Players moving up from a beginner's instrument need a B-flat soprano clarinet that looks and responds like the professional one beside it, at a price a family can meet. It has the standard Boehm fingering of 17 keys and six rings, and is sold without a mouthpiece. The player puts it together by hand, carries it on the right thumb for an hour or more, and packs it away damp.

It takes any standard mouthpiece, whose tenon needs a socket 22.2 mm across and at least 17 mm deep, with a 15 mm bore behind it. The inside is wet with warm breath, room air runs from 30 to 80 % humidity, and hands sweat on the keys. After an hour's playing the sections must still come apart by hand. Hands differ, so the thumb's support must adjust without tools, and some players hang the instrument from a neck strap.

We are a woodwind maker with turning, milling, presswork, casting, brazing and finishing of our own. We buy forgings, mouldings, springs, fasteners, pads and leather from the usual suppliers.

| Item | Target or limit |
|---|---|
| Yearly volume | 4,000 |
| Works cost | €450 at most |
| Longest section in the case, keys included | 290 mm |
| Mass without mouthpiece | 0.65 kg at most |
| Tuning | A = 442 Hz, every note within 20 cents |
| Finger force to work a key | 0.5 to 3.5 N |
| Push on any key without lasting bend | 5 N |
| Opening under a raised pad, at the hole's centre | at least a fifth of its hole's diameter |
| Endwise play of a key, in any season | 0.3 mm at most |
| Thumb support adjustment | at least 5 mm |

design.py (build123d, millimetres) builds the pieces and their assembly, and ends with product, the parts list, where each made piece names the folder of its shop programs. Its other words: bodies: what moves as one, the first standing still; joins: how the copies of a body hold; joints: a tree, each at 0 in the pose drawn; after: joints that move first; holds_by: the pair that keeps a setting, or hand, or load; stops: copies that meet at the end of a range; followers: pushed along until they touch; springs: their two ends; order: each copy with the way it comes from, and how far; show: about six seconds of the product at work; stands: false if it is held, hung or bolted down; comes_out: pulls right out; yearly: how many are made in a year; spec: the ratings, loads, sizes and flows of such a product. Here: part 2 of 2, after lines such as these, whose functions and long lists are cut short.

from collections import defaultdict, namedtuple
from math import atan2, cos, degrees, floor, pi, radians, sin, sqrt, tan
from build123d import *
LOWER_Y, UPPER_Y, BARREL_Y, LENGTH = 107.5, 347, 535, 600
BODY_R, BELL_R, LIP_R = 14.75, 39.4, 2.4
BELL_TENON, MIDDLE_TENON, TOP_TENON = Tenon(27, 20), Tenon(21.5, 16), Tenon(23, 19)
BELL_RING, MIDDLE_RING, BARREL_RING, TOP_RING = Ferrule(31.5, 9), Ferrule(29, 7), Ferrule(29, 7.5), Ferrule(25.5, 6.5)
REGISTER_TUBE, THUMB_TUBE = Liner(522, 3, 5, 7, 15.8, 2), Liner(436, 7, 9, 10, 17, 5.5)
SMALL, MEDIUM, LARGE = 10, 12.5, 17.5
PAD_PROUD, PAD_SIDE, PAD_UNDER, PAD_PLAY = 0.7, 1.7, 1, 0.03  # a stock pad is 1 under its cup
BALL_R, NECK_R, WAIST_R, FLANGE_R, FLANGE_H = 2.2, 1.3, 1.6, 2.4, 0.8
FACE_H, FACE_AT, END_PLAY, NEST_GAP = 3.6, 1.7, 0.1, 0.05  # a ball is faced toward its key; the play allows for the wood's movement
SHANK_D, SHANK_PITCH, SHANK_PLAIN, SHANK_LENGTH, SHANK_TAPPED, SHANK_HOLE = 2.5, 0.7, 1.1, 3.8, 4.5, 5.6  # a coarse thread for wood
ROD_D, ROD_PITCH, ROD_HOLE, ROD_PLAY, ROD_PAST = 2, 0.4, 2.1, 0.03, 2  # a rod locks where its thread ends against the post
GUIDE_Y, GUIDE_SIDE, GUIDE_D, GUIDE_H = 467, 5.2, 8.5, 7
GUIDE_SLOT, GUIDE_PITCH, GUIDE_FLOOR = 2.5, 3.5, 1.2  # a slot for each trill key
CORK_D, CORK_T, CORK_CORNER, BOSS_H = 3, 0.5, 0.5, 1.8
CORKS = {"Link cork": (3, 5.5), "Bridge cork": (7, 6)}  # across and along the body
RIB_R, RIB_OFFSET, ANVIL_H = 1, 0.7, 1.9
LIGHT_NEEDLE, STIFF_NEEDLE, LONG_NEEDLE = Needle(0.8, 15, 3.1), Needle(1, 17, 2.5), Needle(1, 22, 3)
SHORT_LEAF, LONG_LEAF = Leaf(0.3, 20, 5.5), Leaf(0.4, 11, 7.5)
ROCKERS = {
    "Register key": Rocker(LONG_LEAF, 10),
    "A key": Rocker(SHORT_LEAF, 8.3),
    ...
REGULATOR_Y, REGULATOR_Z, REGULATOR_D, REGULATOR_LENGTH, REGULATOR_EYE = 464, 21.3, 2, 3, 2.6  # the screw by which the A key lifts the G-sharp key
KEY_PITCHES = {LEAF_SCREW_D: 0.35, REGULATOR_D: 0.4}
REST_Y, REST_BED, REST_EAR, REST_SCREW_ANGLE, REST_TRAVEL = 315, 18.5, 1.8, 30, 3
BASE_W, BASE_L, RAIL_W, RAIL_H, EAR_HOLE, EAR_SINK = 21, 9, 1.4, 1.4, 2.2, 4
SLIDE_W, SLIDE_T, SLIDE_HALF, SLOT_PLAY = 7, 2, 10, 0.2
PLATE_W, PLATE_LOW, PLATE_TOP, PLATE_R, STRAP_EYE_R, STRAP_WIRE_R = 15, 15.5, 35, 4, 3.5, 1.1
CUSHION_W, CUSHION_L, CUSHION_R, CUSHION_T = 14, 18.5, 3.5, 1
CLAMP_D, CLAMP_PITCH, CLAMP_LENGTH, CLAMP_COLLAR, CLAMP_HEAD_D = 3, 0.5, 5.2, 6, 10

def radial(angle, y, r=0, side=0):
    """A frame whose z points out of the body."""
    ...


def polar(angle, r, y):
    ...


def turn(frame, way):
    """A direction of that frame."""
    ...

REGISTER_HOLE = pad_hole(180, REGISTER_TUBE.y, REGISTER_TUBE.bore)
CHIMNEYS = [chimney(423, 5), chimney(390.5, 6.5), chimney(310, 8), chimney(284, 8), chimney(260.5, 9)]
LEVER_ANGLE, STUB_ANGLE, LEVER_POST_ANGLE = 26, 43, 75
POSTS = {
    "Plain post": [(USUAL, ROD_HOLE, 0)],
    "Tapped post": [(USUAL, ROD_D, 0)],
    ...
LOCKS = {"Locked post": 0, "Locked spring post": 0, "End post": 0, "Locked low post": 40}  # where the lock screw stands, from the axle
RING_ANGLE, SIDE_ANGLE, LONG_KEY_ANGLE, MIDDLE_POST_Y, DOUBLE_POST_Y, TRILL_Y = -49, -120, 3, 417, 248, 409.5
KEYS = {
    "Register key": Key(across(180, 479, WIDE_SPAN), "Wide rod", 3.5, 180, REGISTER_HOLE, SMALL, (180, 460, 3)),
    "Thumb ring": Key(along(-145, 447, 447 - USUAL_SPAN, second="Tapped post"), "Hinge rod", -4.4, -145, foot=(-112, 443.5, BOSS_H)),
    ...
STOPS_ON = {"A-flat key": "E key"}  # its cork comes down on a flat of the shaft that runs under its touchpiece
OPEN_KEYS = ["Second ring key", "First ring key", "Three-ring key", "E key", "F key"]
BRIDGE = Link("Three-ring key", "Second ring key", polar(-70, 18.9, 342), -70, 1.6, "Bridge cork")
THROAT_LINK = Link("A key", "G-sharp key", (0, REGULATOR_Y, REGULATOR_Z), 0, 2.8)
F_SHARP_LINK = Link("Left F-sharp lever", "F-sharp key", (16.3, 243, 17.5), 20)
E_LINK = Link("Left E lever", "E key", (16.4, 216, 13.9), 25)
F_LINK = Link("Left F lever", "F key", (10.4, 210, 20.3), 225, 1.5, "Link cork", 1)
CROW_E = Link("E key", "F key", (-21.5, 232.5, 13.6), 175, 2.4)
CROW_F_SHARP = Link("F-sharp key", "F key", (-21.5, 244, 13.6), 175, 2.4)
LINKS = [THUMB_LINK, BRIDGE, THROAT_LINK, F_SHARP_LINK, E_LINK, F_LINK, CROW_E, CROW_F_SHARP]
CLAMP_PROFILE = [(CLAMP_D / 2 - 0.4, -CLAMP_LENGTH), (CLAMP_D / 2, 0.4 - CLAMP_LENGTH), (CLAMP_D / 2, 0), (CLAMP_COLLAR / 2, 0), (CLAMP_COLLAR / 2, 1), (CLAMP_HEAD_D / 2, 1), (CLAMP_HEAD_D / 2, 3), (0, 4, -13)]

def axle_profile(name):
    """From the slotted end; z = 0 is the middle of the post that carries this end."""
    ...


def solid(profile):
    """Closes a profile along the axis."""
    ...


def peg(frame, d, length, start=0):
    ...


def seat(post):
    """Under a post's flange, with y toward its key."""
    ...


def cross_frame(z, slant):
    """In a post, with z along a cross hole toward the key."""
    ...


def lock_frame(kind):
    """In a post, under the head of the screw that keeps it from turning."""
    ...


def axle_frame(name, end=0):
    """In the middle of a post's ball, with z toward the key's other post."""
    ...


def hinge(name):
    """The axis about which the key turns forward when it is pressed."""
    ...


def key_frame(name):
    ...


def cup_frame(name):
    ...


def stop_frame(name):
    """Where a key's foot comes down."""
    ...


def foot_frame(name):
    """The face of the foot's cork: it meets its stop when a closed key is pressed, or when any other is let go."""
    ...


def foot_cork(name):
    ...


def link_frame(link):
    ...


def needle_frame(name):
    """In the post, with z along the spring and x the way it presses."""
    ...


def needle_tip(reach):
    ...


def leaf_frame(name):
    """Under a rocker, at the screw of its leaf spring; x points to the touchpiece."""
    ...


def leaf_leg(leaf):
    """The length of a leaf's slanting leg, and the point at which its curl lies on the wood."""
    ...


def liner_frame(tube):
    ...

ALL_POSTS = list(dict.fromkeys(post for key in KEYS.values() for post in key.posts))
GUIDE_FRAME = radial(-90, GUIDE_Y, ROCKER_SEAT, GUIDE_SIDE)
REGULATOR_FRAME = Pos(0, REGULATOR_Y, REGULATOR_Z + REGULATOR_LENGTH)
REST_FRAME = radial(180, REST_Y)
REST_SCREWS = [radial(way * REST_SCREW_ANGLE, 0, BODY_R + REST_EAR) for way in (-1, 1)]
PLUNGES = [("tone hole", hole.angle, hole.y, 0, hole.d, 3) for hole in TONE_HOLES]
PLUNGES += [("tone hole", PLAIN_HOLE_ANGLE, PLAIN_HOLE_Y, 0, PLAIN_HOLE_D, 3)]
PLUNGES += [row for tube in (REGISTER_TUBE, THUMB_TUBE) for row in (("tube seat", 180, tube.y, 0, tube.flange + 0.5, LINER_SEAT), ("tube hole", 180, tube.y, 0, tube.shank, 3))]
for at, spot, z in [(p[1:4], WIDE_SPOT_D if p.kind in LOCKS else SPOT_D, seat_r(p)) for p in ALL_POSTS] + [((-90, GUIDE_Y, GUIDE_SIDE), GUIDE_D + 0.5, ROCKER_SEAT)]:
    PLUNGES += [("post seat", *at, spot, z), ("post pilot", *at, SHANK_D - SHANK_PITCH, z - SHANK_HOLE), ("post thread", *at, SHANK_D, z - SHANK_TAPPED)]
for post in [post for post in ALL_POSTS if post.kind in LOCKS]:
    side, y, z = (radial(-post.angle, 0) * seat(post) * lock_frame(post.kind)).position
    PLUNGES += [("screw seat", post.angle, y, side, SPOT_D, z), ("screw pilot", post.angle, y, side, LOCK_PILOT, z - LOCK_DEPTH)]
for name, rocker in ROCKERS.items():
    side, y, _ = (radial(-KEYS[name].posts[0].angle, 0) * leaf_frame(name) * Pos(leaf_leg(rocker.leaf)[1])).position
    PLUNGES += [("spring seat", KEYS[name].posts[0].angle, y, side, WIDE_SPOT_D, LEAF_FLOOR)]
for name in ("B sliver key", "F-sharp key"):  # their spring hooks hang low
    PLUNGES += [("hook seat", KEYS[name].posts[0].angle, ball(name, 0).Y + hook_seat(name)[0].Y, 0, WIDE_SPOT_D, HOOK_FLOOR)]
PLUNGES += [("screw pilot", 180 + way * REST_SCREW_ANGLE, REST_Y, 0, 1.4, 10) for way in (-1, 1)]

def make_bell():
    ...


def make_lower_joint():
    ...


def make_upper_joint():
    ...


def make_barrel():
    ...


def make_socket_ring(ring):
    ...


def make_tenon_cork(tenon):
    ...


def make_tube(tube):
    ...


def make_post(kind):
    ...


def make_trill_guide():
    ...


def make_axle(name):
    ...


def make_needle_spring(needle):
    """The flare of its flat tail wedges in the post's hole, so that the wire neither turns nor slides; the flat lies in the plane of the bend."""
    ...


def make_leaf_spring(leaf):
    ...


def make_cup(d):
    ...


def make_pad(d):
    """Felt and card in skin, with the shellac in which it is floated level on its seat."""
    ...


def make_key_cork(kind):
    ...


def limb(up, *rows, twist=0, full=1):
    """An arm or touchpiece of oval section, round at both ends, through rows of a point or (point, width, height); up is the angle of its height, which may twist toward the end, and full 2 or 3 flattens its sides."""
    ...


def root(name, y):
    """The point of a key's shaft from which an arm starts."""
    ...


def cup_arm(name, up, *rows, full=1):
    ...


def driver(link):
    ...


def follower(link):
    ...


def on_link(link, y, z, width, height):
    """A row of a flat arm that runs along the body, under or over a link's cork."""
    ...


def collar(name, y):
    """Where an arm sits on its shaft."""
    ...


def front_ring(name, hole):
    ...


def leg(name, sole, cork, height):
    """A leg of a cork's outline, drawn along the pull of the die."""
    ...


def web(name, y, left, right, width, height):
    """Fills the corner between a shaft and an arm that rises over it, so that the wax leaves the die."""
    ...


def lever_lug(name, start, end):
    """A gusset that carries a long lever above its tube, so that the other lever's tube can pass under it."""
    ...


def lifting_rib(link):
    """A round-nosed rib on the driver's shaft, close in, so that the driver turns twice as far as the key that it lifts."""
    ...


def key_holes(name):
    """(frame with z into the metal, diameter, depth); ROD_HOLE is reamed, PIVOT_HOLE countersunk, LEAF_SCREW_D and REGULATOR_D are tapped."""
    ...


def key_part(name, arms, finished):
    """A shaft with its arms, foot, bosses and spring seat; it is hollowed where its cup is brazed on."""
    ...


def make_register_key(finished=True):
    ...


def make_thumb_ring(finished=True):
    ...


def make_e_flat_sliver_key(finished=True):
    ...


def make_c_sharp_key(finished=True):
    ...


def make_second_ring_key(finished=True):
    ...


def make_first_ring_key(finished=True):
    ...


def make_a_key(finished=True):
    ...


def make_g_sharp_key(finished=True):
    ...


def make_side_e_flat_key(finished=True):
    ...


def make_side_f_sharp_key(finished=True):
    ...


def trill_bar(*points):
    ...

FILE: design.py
def make_b_flat_trill_key(finished=True):
    name, slot = "B-flat trill key", GUIDE_SIDE - GUIDE_PITCH / 2
    touch = [[(-30, 348, 4.4), 7, 3.6], [(-30, 352, 4.3), 7, 3.8], [(-28, 357, 3), 2.8, 4.2], [(-25.6, 363, 1.9), 2.4, 4.6], [(-23, 371, 1.2), 2.3, 4.2]]
    bar = trill_bar((-20.3, 384, -0.4), (-21, 394.5, -1.5), (-19.9, 403, -2), (-19.9, TRILL_Y, -2.1), (-20.1, 415, -2.1), (-19.8, 423, -2), (-20, 433, -1.5), (-23.1, 443.5, -0.2), (-19.8, 453, 2.2))
    return key_part(name, [cup_arm(name, -90, *touch, *bar, *trill_bar((-18.4, 461, slot), (-18.3, 465, slot), (-18.2, 468, slot), (-18.1, 470.7, slot - 0.1)), full=3)], finished)

def make_c_trill_key(finished=True):
    name, slot = "C trill key", GUIDE_SIDE + GUIDE_PITCH / 2
    touch = [[(-30, 354.5, 11.9), 7, 3.6], [(-30, 359, 11.7), 7, 3.8], [(-27.2, 364, 8.8), 3, 4.2], [(-24.3, 369.5, 6.3), 2.5, 4.6], [(-21.8, 377, 4.7), 2.3, 4.2]]
    bar = trill_bar((-20.2, 385, 3.6), (-21, 394.5, 2.7), (-19.9, 403, 2.2), (-19.9, TRILL_Y, 2.1), (-20.1, 415, 2.1), (-19.8, 423, 2.2), (-20, 433, 2.6), (-23.1, 443.5, 3.7), (-19, 453, 5.9))
    return key_part(name, [cup_arm(name, -90, *touch, *bar, *trill_bar((-16.8, 461, slot), (-16.6, 465, slot), (-16.5, 471, slot - 0.1), (-16.2, 484, 7.2)), [(-15.9, 495, 8), 2.2, 3.2], full=3)], finished)


def make_b_sliver_key(finished=True):
    name = "B sliver key"
    sliver = limb(-25, root(name, 274.5), [polar(-60, 17.9, 274.3), 2.2, 2], [polar(-48, 17.7, 274), 2.4, 2], [(-7.3, 273.3, 17.8), 3, 2.2], [(0, 272.3, 19.2), 3.2, 2.2], [(5.8, 270.8, 18.6), 3, 2])
    return key_part(name, [sliver, cup_arm(name, -100, root(name, 296), polar(-90, 18.3, 297.5))], finished)


def make_left_f_sharp_lever(finished=True):
    name = "Left F-sharp lever"
    bar = [driver(F_SHARP_LINK), [(15.6, 250, 15.8), 2.3, 3], [(15.8, 270, 16.2), 2.4, 3.8], [(16.1, 286.5, 16.3), 2.5, 4.4], [(17.8, 299, 15.4), 2.5, 4], [(20.8, 312, 14.4), 3, 3.2], [(23.2, 325, 14.2), 5, 2.8], [(24.2, 341.5, 14.2), 6.5, 2.8]]
    return key_part(name, [limb(24, *bar, twist=14), lever_lug(name, 1.8, 3.5)], finished)


def make_left_e_lever(finished=True):
    name = "Left E lever"
    tail = [driver(E_LINK), [(15.7, 227, 11.4), 2.3, 2.8], [(16.8, 238, 11.8), 2.3, 3.4], [(18.4, 252, 13.7), 2.4, 4.2], [(18.8, 268, 15), 2.4, 5]]
    bar = [[(18.9, 286.5, 14.9), 2.5, 5], [(20, 299, 11.4), 2.6, 4.6], [(22.6, 313, 7), 3.2, 3.8], [(27, 330, 4.8), 8.5, 3], [(26.8, 348, 4.8), 7.5, 2.8]]
    return key_part(name, [limb(24, *tail, *bar, twist=18), lever_lug(name, 3.75, 6.3)], finished)


def make_left_f_lever(finished=True):
    name = "Left F lever"
    touch = limb(-10, [root(name, 294), 3, 2.8], [(14.3, 304, 19.4), 3.6, 3], [(17, 315, 21.2), 4.2, 3], [(18.2, 325, 22), 5.2, 2.8], [(17.9, 336, 22.3), 7.8, 2.8], [(17.7, 347.5, 22), 7, 2.6])
    prop = limb(10, root(name, 247.5), [(8.5, 247.5, 16.1), 2.6, 2], [(4.5, 247.5, 15.7), 3, 1.6])
    return key_part(name, [touch, lifting_rib(F_LINK), prop], finished)


def make_three_ring_key(finished=True):
    name = "Three-ring key"
    bridge = limb(-70, root(name, 318), [(-19.2, 325, 11.2), 2.8, 2.2], [(-18.3, 332.5, 7.8), 4.4, 2], on_link(BRIDGE, -4, -1.2, 5, 1.4), on_link(BRIDGE, 1, -1.3, 5, 1.2), full=2)
    rings = [piece for hole in CHIMNEYS[2:] for piece in front_ring(name, hole)]
    return key_part(name, [*rings, cup_arm(name, -15, root(name, 324.8), (-11.5, 324.8, 17.7)), bridge], finished)


def make_f_sharp_key(finished=True):
    name = "F-sharp key"
    spoon = limb(-15, root(name, 243), [(-5, 244, 19.3), 3, 2.4], [(-12, 245, 18.3), 7, 2.8], [(-21, 245.3, 16.3), 9.5, 3], [(-29, 245, 13.8), 8.5, 2.8])
    tail = limb(10, [root(name, 243), 2.8, 2.4], [(7, 243, 19.6), 2.8, 2], [(12, 243, 20.5), 2.2, 2], follower(F_SHARP_LINK))
    return key_part(name, [spoon, tail, cup_arm(name, 30, root(name, 165))], finished)


def make_e_key(finished=True):
    name = "E key"
    spoon = limb(-15, root(name, 202), [(-1, 212, 23), 3.3, 3], [(-2.8, 222, 22.3), 3.3, 2.9], [(-7.5, 228, 20.6), 5, 2.8], [(-15, 230.3, 18.3), 9, 3], [(-23, 231, 15.8), 10, 3], [(-32, 231.5, 12.8), 9, 2.8])
    tail = [[root(name, 216), 4.4, 2.2], [(3, 216, 21.8), 5.4, 1.5], [(4.2, 216, 19.4), 5.4, 1.5], [(6.8, 216, 18.2), 5.2, 1.5], [(9.6, 216, 19.6), 4.6, 1.5], [(12.4, 216, 20.7), 3.6, 1.6], [(15.3, 216, 18.3), 2.4, 2.2], follower(E_LINK)]  # flat, to wind between three shafts
    anvil = leg(name, stop_frame("A-flat key"), foot_cork("A-flat key"), -ANVIL_H)
    return key_part(name, [spoon, limb(0, *tail, full=2), anvil, collar(name, 124.7), cup_arm(name, -35, [root(name, 124.7), 2.4, 3.1], [(-5, 125.2, 21.8), 2.4, 3])], finished)


def make_f_key(finished=True):
    name = "F key"
    spoon = limb(0, [root(name, 216.4), 3, 3], [(7.2, 218.4, 26), 3.1, 3.1], [(6, 224.5, 27.4), 3.8, 3.1], [(1.5, 229, 28.4), 7, 3], [(-6, 230.6, 27.9), 10, 3.2], [(-17.5, 231.5, 24.6), 9, 2.8])
    crow = limb(-35, [(0.5, 231.5, 28.2), 2.8, 2.7], [(-2.5, 236.4, 26.6), 2.6, 2.9], [(-10, 237.7, 20.3), 2, 2.7], [(-16.5, 238.2, 14.5), 2, 2.4], [(-21.8, 238.2, 12.1), 2.2, 1.9])
    toes = limb(-5, follower(CROW_E), [(-21.3, 238.2, 12.2), 2.6, 1.6], follower(CROW_F_SHARP))
    tail = limb(20, [root(name, 210), 3, 2.6], [(9.2, 210, 22.75), 4.4, 2.1], on_link(F_LINK, 0, -1.3, 4, 1.2))
    arm = cup_arm(name, 5, [root(name, 199), 2.4, 3], [(4.7, 199, 26.9), 2.4, 3.3], [(0, 198.7, 28.3), 2.4, 3.2], [(-6.5, 198.5, 24), 2.4, 2.8])
    return key_part(name, [spoon, crow, toes, tail, arm, web(name, 199, -1.65, 0, 2.2, 3.2), web(name, 218, -1.6, 1.45, 1.9, 3.3)], finished)


def make_a_flat_key(finished=True):
    name = "A-flat key"
    spoon = limb(0, root(name, 234), [(7.6, 236.2, 25.3), 2.6, 2.4], [(5.3, 240.5, 28), 4.5, 2.6], [(0, 242.8, 28.6), 8, 3], [(-7, 243.3, 27.7), 9.3, 3.2], [(-16, 243.5, 25), 8.5, 2.8])
    return key_part(name, [spoon, cup_arm(name, 55, root(name, 227), (13.5, 227, 22), (19.3, 227, 18), (21, 227, 12)), web(name, 235.7, -1.6, 0.2, 2, 2.4)], finished)


# Thumb rest


def make_rest_base(finished=True):
    with BuildPart() as part:
        with BuildSketch(Plane.XY.offset(10)):
            SlotOverall(BASE_W, BASE_L)
        extrude(amount=10)
        Cylinder(BODY_R + REST_EAR, 2 * BASE_L, rotation=(90, 0, 0), mode=Mode.INTERSECT)
        with Locations((0, 0, REST_BED + RAIL_H)):
            Box(SLIDE_W + SLOT_PLAY + 2 * RAIL_W, BASE_L - 1, 6, align=(Align.CENTER, Align.CENTER, Align.MAX))
            Box(SLIDE_W + SLOT_PLAY, BASE_L, 2 * RAIL_H, mode=Mode.SUBTRACT)
        Cylinder(BODY_R, 2 * BASE_L, rotation=(90, 0, 0), mode=Mode.SUBTRACT)
        if finished:
            add(peg(Pos(0, 0, 10), CLAMP_D, 10), mode=Mode.SUBTRACT)
            with Locations(*REST_SCREWS):
                CounterSinkHole(EAR_HOLE / 2, EAR_SINK / 2, 2 * REST_EAR, 90)
    return part.part

def make_rest_slide():
    with BuildPart() as part:
        with BuildSketch(Plane.XY.offset(REST_BED)):
            Rectangle(SLIDE_W, 2 * SLIDE_HALF)
            SlotCenterToCenter(2 * REST_TRAVEL - SLOT_PLAY, CLAMP_D + SLOT_PLAY, rotation=90, mode=Mode.SUBTRACT)
        extrude(amount=SLIDE_T)
        with BuildSketch(Plane.XZ.offset(SLIDE_HALF)):
            with Locations((0, (PLATE_LOW + PLATE_TOP) / 2)):
                RectangleRounded(PLATE_W, PLATE_TOP - PLATE_LOW, PLATE_R)
        extrude(amount=SLIDE_T)
        with Locations(Pos(0, SLIDE_HALF - 0.5, REST_BED + 1.3) * Rot(35, 0, 0) * Pos(0, STRAP_EYE_R, 0)):
            Torus(STRAP_EYE_R, STRAP_WIRE_R)
    return part.part


def make_rest_cushion():
    with BuildPart() as part:
        with BuildSketch():
            RectangleRounded(CUSHION_W, CUSHION_L, CUSHION_R)
        extrude(amount=CUSHION_T)
    return part.part


def make_clamp_screw():
    return solid(CLAMP_PROFILE)


# Bought screws


def make_leaf_screw():
    return solid([(0.6, -3), (0.8, -2.8), (0.8, 0), (1.6, 0), (1.6, 0.6), (1, 1.3)])


def make_regulating_screw():
    return solid([(0.75, -REGULATOR_LENGTH), (REGULATOR_D / 2, 0.25 - REGULATOR_LENGTH), (REGULATOR_D / 2, 0)])


def make_lock_screw():
    return solid([(0.2, -4.5), (1.1, -2.7), (1.1, 0), (2.1, 0), (2.1, 1), (1.4, 1.8)])


def make_rest_screw():
    return solid([(0.1, -6), (1, -3.6), (1, -1), (2, 0)])



TILT = -degrees(atan2(BELL_R - PLATE_TOP, REST_Y - SLIDE_HALF - LIP_R))
POSE = Pos(0, LIP_R, BELL_R) * Rot(TILT, 0, 0) * Pos(0, -LIP_R, 0)
MIDDLE_TWIST = (-160, 115)  # until the side keys come to the left levers
CUP_NAMES = {SMALL: "Small", MEDIUM: "Medium", LARGE: "Large"}
NEEDLE_NAMES = {LIGHT_NEEDLE: "Short needle spring", STIFF_NEEDLE: "Stiff needle spring", LONG_NEEDLE: "Long needle spring"}
LEAF_NAMES = {SHORT_LEAF: "Leaf spring", LONG_LEAF: "Long leaf spring"}
KEY_WAYS = {"Left F-sharp lever": LEVER_ANGLE, "A-flat key": 45, "F key": -110, "G-sharp key": 0}  # other keys come in along their posts
places, bodies = defaultdict(list), defaultdict(list, frame=[])
order, joins, joints, stops, springs, posts, link_corks = [], [], [], [], [], {}, {}


def point(frame, at=(0, 0, 0)):
    return list((POSE * frame * Pos(at)).position)


def way(frame, toward=(0, 0, 1)):
    return list(turn(POSE * frame, toward))


def fit(steps, piece, frame, toward=None, travel=12, body="frame", join=None):
    """Places a copy, and adds the step that brings it in along a direction of its own frame."""
    places[piece].append(POSE * frame)
    copy = f"{piece}-{len(places[piece])}"
    bodies[body].append(copy)
    steps.append({"put": [copy], "from": way(frame, toward), "travel": travel} if toward else {"put": [copy]})
    if join:
        joins.append([copy, *join])
    return copy


def upright(y):
    """For a round piece whose z runs up the bore."""
    return Pos(0, y, 0) * Rot(-90, 0, 0)


def wrap_cork(steps, piece, y, wood, body):
    fit(steps, piece, upright(y), body=body, join=(wood, "glue"))
    steps[-1]["in_place"] = "wound"


def press_ring(steps, piece, y, side, wood, body):
    """The ring is pressed on in shellac, which keeps it when the wood dries and shrinks; the socket under it is then bored to size."""
    joins.append([fit(steps, piece, upright(y), (0, 0, side), body=body, join=(wood, "press")), wood, "glue"])


def tenon_joint(name, on, moves, y, tenon, toward, holders, twist=(-180, 180)):
    """A tenon is twisted in against its shoulder, and may be drawn out a little to tune."""
    joints.append({"name": name, "type": "turn-slide", "on": on, "moves": moves, "at": point(Pos(0, y, 0)), "axis": way(Pos(), (0, toward, 0)), "range": {"slide": [0, tenon.length + 1], "turn": list(twist)}, "comes_out": True, "holds_by": holders})


def build_key(name, wood, body):
    """Cup, pad, corks and leaf spring go on the key at the bench; then its hinge and stops are listed."""
    key, steps, travel = KEYS[name], [], abs(KEYS[name].travel)
    copy = fit(steps, name, key_frame(name), body=name)
    shut = travel if name in OPEN_KEYS else 0
    if key.cup:
        cup = fit(steps, f"{CUP_NAMES[key.cup]} cup", cup_frame(name), (0, 0, -1), 5, name, (copy, "solder"))  # silver-brazed by torch
        pad = fit(steps, f"{CUP_NAMES[key.cup]} pad", cup_frame(name), (0, 0, -1), 5, name, (cup, "glue"))
        stops.append({"joint": name, "at": shut, "between": [pad, "Register tube-1" if key.hole is REGISTER_HOLE else wood]})
    if key.foot:
        cork = fit(steps, foot_cork(name), foot_frame(name), (0, 0, -1), 2, name, (copy, "glue"))
        stops.append({"joint": name, "at": travel - shut if key.cup else 0, "between": [cork, f"{STOPS_ON[name]}-1" if name in STOPS_ON else wood]})
    for link in LINKS:
        if name == link[link.carrier]:
            link_corks[LINKS.index(link)] = fit(steps, link.cork, link_frame(link) * Pos(0, 0, -CORK_T), (0, 0, 1), 2, name, (copy, "glue"))
    if name == THROAT_LINK.follower:
        fit(steps, "Regulating screw", REGULATOR_FRAME, (0, 0, 1), 5, name)
    if name in ROCKERS:
        frame, leaf = leaf_frame(name), ROCKERS[name].leaf
        spring = fit(steps, LEAF_NAMES[leaf], frame, (0, 0, -1), 5, name)
        fit(steps, "Leaf screw", frame * Pos(0, 0, -leaf.t) * Rot(180, 0, 0), (0, 0, 1), 5, name)
        springs.append({"copy": spring, "from": [name, point(frame)], "to": [body, point(frame, leaf_leg(leaf)[1])]})
    order.append({"group": name, "steps": steps})
    joints.append({"name": name, "type": "hinge", "on": body, "moves": name, "at": point(Pos(hinge(name).position)), "axis": way(Pos(), hinge(name).direction), "range": [0, travel]})


def mount_keys(steps, wood, body, y0, y1):
    """The posts go back into the holes in which they were faced in line; then come needle springs, and each key with its rod or pivot screws."""
    for post in ALL_POSTS:
        if y0 < post.y < y1:
            posts[post] = fit(steps, post.kind, seat(post), (0, 0, 1), 6, body)
            if post.kind in LOCKS:
                fit(steps, "Lock screw", seat(post) * lock_frame(post.kind), (0, 0, 1), 10, body)
    names = [name for name, key in KEYS.items() if y0 < key.posts[0].y < y1]
    for name in names:
        if needle := KEYS[name].needle:
            frame = needle_frame(name)
            copy = fit(steps, NEEDLE_NAMES[needle[1]], frame, (0, 0, -1), needle[1].reach + 4, body, (posts[KEYS[name].posts[needle[0]]], "stake"))  # the wire slides in; pliers drive its hammered tail into the softer post
            springs.append({"copy": copy, "from": [body, point(frame)], "to": [name, point(frame, needle_tip(needle[1].reach))]})
    for name in names:
        key = KEYS[name]
        build_key(name, wood, body)
        steps.append({"put": [f"@{name}"], "from": way(radial(KEY_WAYS.get(name, key.posts[0].angle), 0)), "travel": 50})
        if name == "F key":  # its crow's foot slides in under the spoons, and the key swings down about them
            steps[-1]["turn"] = {"at": point(Pos(-20, 0, 19)), "axis": way(Pos(), (0, -1, 0)), "angle": 22}
        if name == "Left E lever":  # its tube slides in under the other lever
            steps[-1] = {"put": [f"@{name}"], "path": [way(radial(LEVER_ANGLE, 0), move) for move in ((0, 0, 1), (0, -5, 0), (3, 0, 0), (0, 0, 25))]}
        if key.axle == "Pivot screw":
            for end in [end for end in (0, 1) if key.posts[end].y != MIDDLE_POST_Y]:  # there the ring rod's point is the pivot
                fit(steps, key.axle, axle_frame(name, end), (0, 0, -1), 7, body, (posts[key.posts[end]], "glue"))  # turned in until the play is gone, and kept there by thread lock
        elif name == [other for other in names if KEYS[other].posts == key.posts][-1]:
            lock = (posts[key.posts[1]], "glue") if key.axle == "Ring rod" else None  # its point is set like a pivot screw
            fit(steps, key.axle, axle_frame(name), (0, 0, -1), axle_profile(key.axle)[-1][1] + 2.5, body, lock)


bell, lower, upper, barrel = [], [], [], []
fit(bell, "Bell", Pos(), body="bell")
press_ring(bell, "Bell ring", LOWER_Y - BELL_RING.length, 1, "Bell-1", "bell")

fit(lower, "Lower joint", Pos(0, LOWER_Y, 0))
press_ring(lower, "Middle ring", UPPER_Y - MIDDLE_RING.length, 1, "Lower joint-1", "frame")
wrap_cork(lower, "Bell cork", LOWER_Y - BELL_TENON.length / 2, "Lower joint-1", "frame")
mount_keys(lower, "Lower joint-1", "frame", LOWER_Y, UPPER_Y)
fit(lower, "Thumb rest base", REST_FRAME, (0, 0, 1))
for screw in REST_SCREWS:
    fit(lower, "Thumb rest screw", REST_FRAME * screw, (0, 0, 1))
fit(lower, "Thumb rest slide", REST_FRAME, (0, 0, 1), body="thumb rest")
fit(lower, "Thumb cushion", REST_FRAME * Pos(0, -SLIDE_HALF - SLIDE_T, (PLATE_LOW + PLATE_TOP) / 2) * Rot(90, 0, 0), (0, 0, 1), body="thumb rest", join=("Thumb rest slide-1", "glue"))
fit(lower, "Clamp screw", REST_FRAME * Pos(0, 0, REST_BED + SLIDE_T), (0, 0, 1), body="clamp")

fit(upper, "Upper joint", Pos(0, UPPER_Y, 0), body="upper joint")
wrap_cork(upper, "Middle cork", UPPER_Y - MIDDLE_TENON.length / 2, "Upper joint-1", "upper joint")
wrap_cork(upper, "Top cork", BARREL_Y + TOP_TENON.length / 2, "Upper joint-1", "upper joint")
fit(upper, "Register tube", liner_frame(REGISTER_TUBE), (0, 0, 1), 15, "upper joint", ("Upper joint-1", "glue"))
fit(upper, "Thumb tube", liner_frame(THUMB_TUBE), (0, 0, 1), 15, "upper joint", ("Upper joint-1", "glue"))
fit(upper, "Trill guide", GUIDE_FRAME, (0, 0, 1), body="upper joint")
mount_keys(upper, "Upper joint-1", "upper joint", UPPER_Y, BARREL_Y)

fit(barrel, "Barrel", Pos(0, BARREL_Y, 0), body="barrel")
press_ring(barrel, "Barrel ring", BARREL_Y, -1, "Barrel-1", "barrel")
press_ring(barrel, "Top ring", LENGTH - TOP_RING.length, 1, "Barrel-1", "barrel")

UP_THE_BORE = way(Pos(), (0, 1, 0))
order += [{"group": name, "steps": steps} for name, steps in (("bell", bell), ("lower joint", lower), ("upper joint", upper), ("barrel", barrel))]
order += [{"put": ["@bell"]}, *({"put": [f"@{name}"], "from": UP_THE_BORE, "travel": 25} for name in ("lower joint", "upper joint", "barrel"))]
tenon_joint("middle tenon", "frame", "upper joint", UPPER_Y, MIDDLE_TENON, 1, ["Middle cork-1", "Lower joint-1"], MIDDLE_TWIST)
tenon_joint("bell tenon", "frame", "bell", LOWER_Y, BELL_TENON, -1, ["Bell cork-1", "Bell-1"])
tenon_joint("barrel tenon", "upper joint", "barrel", BARREL_Y, TOP_TENON, 1, ["Top cork-1", "Barrel-1"])


def copies(piece, part):
    return [place * part for place in places[piece]]


if __name__ == "__main__":
    assembly = Compound(children=[
        *copies("Bell", make_bell()),  # Bell
        *copies("Lower joint", make_lower_joint()),  # Lower joint
        *copies("Upper joint", make_upper_joint()),  # Upper joint
        *copies("Barrel", make_barrel()),  # Barrel
        *copies("Bell ring", make_socket_ring(BELL_RING)),  # Bell ring
        *copies("Middle ring", make_socket_ring(MIDDLE_RING)),  # Middle ring
        *copies("Barrel ring", make_socket_ring(BARREL_RING)),  # Barrel ring
        *copies("Top ring", make_socket_ring(TOP_RING)),  # Top ring
        *copies("Bell cork", make_tenon_cork(BELL_TENON)),  # Bell cork
        *copies("Middle cork", make_tenon_cork(MIDDLE_TENON)),  # Middle cork
        *copies("Top cork", make_tenon_cork(TOP_TENON)),  # Top cork
        *copies("Register tube", make_tube(REGISTER_TUBE)),  # Register tube
        *copies("Thumb tube", make_tube(THUMB_TUBE)),  # Thumb tube
        *copies("Trill guide", make_trill_guide()),  # Trill guide
        *copies("Plain post", make_post("Plain post")),  # Plain post
        *copies("Tapped post", make_post("Tapped post")),  # Tapped post
        *copies("Locked post", make_post("Locked post")),  # Locked post
        *copies("Spring post", make_post("Spring post")),  # Spring post
        *copies("Stiff spring post", make_post("Stiff spring post")),  # Stiff spring post
        *copies("Locked spring post", make_post("Locked spring post")),  # Locked spring post
        *copies("End post", make_post("End post")),  # End post
        *copies("Plain spring post", make_post("Plain spring post")),  # Plain spring post
        *copies("Low plain post", make_post("Low plain post")),  # Low plain post
        *copies("Low spring post", make_post("Low spring post")),  # Low spring post
        *copies("Locked low post", make_post("Locked low post")),  # Locked low post
        *copies("Tall plain post", make_post("Tall plain post")),  # Tall plain post
        *copies("Tall spring post", make_post("Tall spring post")),  # Tall spring post
        *copies("Double post", make_post("Double post")),  # Double post
        *copies("Stub post", make_post("Stub post")),  # Stub post
        *copies("Lever post", make_post("Lever post")),  # Lever post
        *copies("Register key", make_register_key()),  # Register key
        *copies("Thumb ring", make_thumb_ring()),  # Thumb ring
        *copies("E-flat sliver key", make_e_flat_sliver_key()),  # E-flat sliver key
        *copies("C-sharp key", make_c_sharp_key()),  # C-sharp key
        *copies("Second ring key", make_second_ring_key()),  # Second ring key
        *copies("First ring key", make_first_ring_key()),  # First ring key
        *copies("A key", make_a_key()),  # A key
        *copies("G-sharp key", make_g_sharp_key()),  # G-sharp key
        *copies("Side E-flat key", make_side_e_flat_key()),  # Side E-flat key
        *copies("Side F-sharp key", make_side_f_sharp_key()),  # Side F-sharp key
        *copies("B-flat trill key", make_b_flat_trill_key()),  # B-flat trill key
        *copies("C trill key", make_c_trill_key()),  # C trill key
        *copies("B sliver key", make_b_sliver_key()),  # B sliver key
        *copies("Left F-sharp lever", make_left_f_sharp_lever()),  # Left F-sharp lever
        *copies("Left E lever", make_left_e_lever()),  # Left E lever
        *copies("Left F lever", make_left_f_lever()),  # Left F lever
        *copies("Three-ring key", make_three_ring_key()),  # Three-ring key
        *copies("F-sharp key", make_f_sharp_key()),  # F-sharp key
        *copies("E key", make_e_key()),  # E key
        *copies("F key", make_f_key()),  # F key
        *copies("A-flat key", make_a_flat_key()),  # A-flat key
        *copies("Pivot screw", make_axle("Pivot screw")),  # Pivot screw
        *copies("Short rod", make_axle("Short rod")),  # Short rod
        *copies("Wide rod", make_axle("Wide rod")),  # Wide rod
        *copies("Lever rod", make_axle("Lever rod")),  # Lever rod
        *copies("Hinge rod", make_axle("Hinge rod")),  # Hinge rod
        *copies("Sliver rod", make_axle("Sliver rod")),  # Sliver rod
        *copies("Ring rod", make_axle("Ring rod")),  # Ring rod
        *copies("Long rod", make_axle("Long rod")),  # Long rod
        *copies("Small cup", make_cup(SMALL)),  # Small cup
        *copies("Small pad", make_pad(SMALL)),  # Small pad
        *copies("Medium cup", make_cup(MEDIUM)),  # Medium cup
        *copies("Medium pad", make_pad(MEDIUM)),  # Medium pad
        *copies("Large cup", make_cup(LARGE)),  # Large cup
        *copies("Large pad", make_pad(LARGE)),  # Large pad
        *copies("Short needle spring", make_needle_spring(LIGHT_NEEDLE)),  # Short needle spring
        *copies("Stiff needle spring", make_needle_spring(STIFF_NEEDLE)),  # Stiff needle spring
        *copies("Long needle spring", make_needle_spring(LONG_NEEDLE)),  # Long needle spring
        *copies("Leaf spring", make_leaf_spring(SHORT_LEAF)),  # Leaf spring
        *copies("Long leaf spring", make_leaf_spring(LONG_LEAF)),  # Long leaf spring
        *copies("Key cork", make_key_cork("Key cork")),  # Key cork
        *copies("Link cork", make_key_cork("Link cork")),  # Link cork
        *copies("Bridge cork", make_key_cork("Bridge cork")),  # Bridge cork
        *copies("Leaf screw", make_leaf_screw()),  # Leaf screw
        *copies("Regulating screw", make_regulating_screw()),  # Regulating screw
        *copies("Lock screw", make_lock_screw()),  # Lock screw
        *copies("Thumb rest base", make_rest_base()),  # Thumb rest base
        *copies("Thumb rest slide", make_rest_slide()),  # Thumb rest slide
        *copies("Thumb cushion", make_rest_cushion()),  # Thumb cushion
        *copies("Clamp screw", make_clamp_screw()),  # Clamp screw
        *copies("Thumb rest screw", make_rest_screw()),  # Thumb rest screw
    ])


def made(names, material, finish, threads=lambda name: [], **words):
    return {name: {"folder": name.lower().replace(" ", "_").replace("-", "_"), "material": material, "finish": finish, "threads": threads(name), **words} for name in names}


def thread(male, d, pitch, frame, start, end):
    return {"male": male, "d": d, "pitch": pitch, "from": list((frame * Pos(0, 0, start)).position), "to": list((frame * Pos(0, 0, end)).position)}


def joint_threads(name):
    y0, y1 = (LOWER_Y, UPPER_Y) if name == "Lower joint" else (UPPER_Y, BARREL_Y)
    return [thread(False, d, SHANK_PITCH, radial(angle, y - y0, z, side), 0, SHANK_TAPPED - SHANK_PLAIN) for what, angle, y, side, d, z in PLUNGES if what == "post thread" and y0 < y < y1]


def post_threads(name):
    tapped = [thread(False, d, ROD_PITCH, cross_frame(z, slant), -BALL_R, FACE_AT) for z, d, slant in POSTS.get(name, []) if d == ROD_D]
    return [thread(True, SHANK_D, SHANK_PITCH, Pos(), -SHANK_PLAIN, -SHANK_LENGTH), *tapped]


def key_threads(name):
    return [thread(False, d, KEY_PITCHES[d], key_frame(name).inverse() * frame, 0, depth) for frame, d, depth in (key_holes(name) if name in KEYS else []) if d in KEY_PITCHES]


def axle_threads(name):
    ends = [z for r, z in axle_profile(name) if r == ROD_D / 2]
    return [thread(True, ROD_D, ROD_PITCH, Pos(), *ends)]


def follows(name):
    """The key's spring holds it against all the keys that drive it, with a cork between."""
    nose = "Regulating screw-1" if name == THROAT_LINK.follower else f"{name}-1"
    corks = [link_corks[k] for k, link in enumerate(LINKS) if link.follower == name]
    return {"joint": name, "between": [nose, *corks, *(f"{link.driver}-1" for link in LINKS if link.follower == name and link.carrier)], "toward": -1}

def fingering(held, before):
    return {"move": {name: abs(KEYS[name].travel) * (name in held) for name in [*before, *held]}, "seconds": 0.5}


# The keys that the fingers hold, note by note: the little fingers' keys, a twelfth up on the register key, then the side and throat keys
LEFT_HAND = ["Thumb ring", "Second ring key"]
BOTH_HANDS = [*LEFT_HAND, "Three-ring key"]
FINGERINGS = [
    LEFT_HAND,
    BOTH_HANDS,
    [*BOTH_HANDS, "Left F lever"],
    [*BOTH_HANDS, "A-flat key"],
    [*BOTH_HANDS, "Left F-sharp lever"],
    [*BOTH_HANDS, "B sliver key"],
    [*BOTH_HANDS, "Left E lever", "Register key"],
    [*LEFT_HAND, "C-sharp key"],
    [*LEFT_HAND, "E-flat sliver key", "Side E-flat key"],
    ["Thumb ring", "Side F-sharp key"],
    ["A key", "B-flat trill key", "C trill key"],
    [],
]

product = {
    "name": "B-flat clarinet",
    "yearly": 4000,
    "pieces": {
        **made(["Bell", "Barrel"], "rosewood", "#1d1d1c paint"),
        **made(["Lower joint", "Upper joint"], "rosewood", "#1d1d1c paint", joint_threads),
        **made(["Bell ring", "Middle ring", "Barrel ring", "Top ring", "Register tube", "Thumb tube"], "nickel silver", "silver"),
        **made([*POSTS, "Trill guide"], "nickel silver", "silver", post_threads),
        **made([*KEYS, "Thumb rest slide"], "brass CC754S", "silver", key_threads),
        **made(["Thumb rest base"], "brass CC754S", "silver", lambda name: [thread(False, CLAMP_D, CLAMP_PITCH, Pos(), BODY_R, REST_BED)]),
        **made(["Clamp screw"], "nickel silver", "silver", lambda name: [thread(True, CLAMP_D, CLAMP_PITCH, Pos(), 0, -CLAMP_LENGTH)]),
        **made([f"{size} cup" for size in CUP_NAMES.values()], "nickel silver", "silver"),
        **made([key.axle for key in KEYS.values() if "rod" in key.axle], "stainless steel 303", "stainless steel", axle_threads),
        **made(["Pivot screw"], "stainless steel 304", "stainless steel", axle_threads),
        **made([*NEEDLE_NAMES.values(), *LEAF_NAMES.values()], "spring steel", "blackened steel", flexible=True),
        **made(["Bell cork", "Middle cork", "Top cork", "Key cork", *CORKS, "Thumb cushion"], "cork", "cork"),
        **{f"{size} pad": {"bought": f"clarinet pad {d - PAD_UNDER:g} mm, felt in skin", "material": "felt", "finish": "#ece4cf plastic", "grams": round(d * d / 1000, 2)} for d, size in CUP_NAMES.items()},
        "Leaf screw": {"bought": "ISO7045 M1.6x3"},
        "Regulating screw": {"bought": "set screw M2 x 3 with nylon locking patch", "material": "stainless steel 304", "finish": "stainless steel", "grams": 0.05, "threads": [thread(True, REGULATOR_D, KEY_PITCHES[REGULATOR_D], Pos(), 0, -REGULATOR_LENGTH)]},
        "Lock screw": {"bought": "TAPPING 2.2x4.5"},
        "Thumb rest screw": {"bought": "WOOD 2x6"},
    },
    "bodies": bodies,
    "joins": joins,
    "joints": [
        *joints,
        {"name": "clamp", "type": "screw", "on": "frame", "moves": "clamp", "at": point(REST_FRAME, (0, 0, REST_BED)), "axis": way(REST_FRAME), "pitch": CLAMP_PITCH, "range": [0, 360 * 7], "comes_out": True},
        {"name": "thumb rest", "type": "slide", "on": "frame", "moves": "thumb rest", "at": point(REST_FRAME, (0, 0, REST_BED)), "axis": UP_THE_BORE, "range": [-REST_TRAVEL, REST_TRAVEL], "after": {"clamp": 180}, "holds_by": ["Clamp screw-1", "Thumb rest slide-1"]},
    ],
    "stops": [
        *stops,
        {"joint": "bell tenon.slide", "at": 0, "between": ["Bell-1", "Lower joint-1"]},
        {"joint": "middle tenon.slide", "at": 0, "between": ["Upper joint-1", "Lower joint-1"]},
        {"joint": "barrel tenon.slide", "at": 0, "between": ["Barrel-1", "Upper joint-1"]},
        {"joint": "clamp", "at": 0, "between": ["Clamp screw-1", "Thumb rest slide-1"]},
        *({"joint": "thumb rest", "at": end, "between": ["Thumb rest slide-1", "Clamp screw-1"]} for end in (-REST_TRAVEL, REST_TRAVEL)),
    ],
    "followers": [follows(name) for name in dict.fromkeys(link.follower for link in LINKS)],
    "springs": springs,
    "order": order,
    "show": [fingering(held, before) for before, held in zip([[], *FINGERINGS], FINGERINGS)],
    "stands": False,  # it is held in the hands, on the right thumb
    "spec": {"size": [LENGTH, 2 * BELL_R, 2 * BELL_R]},
}
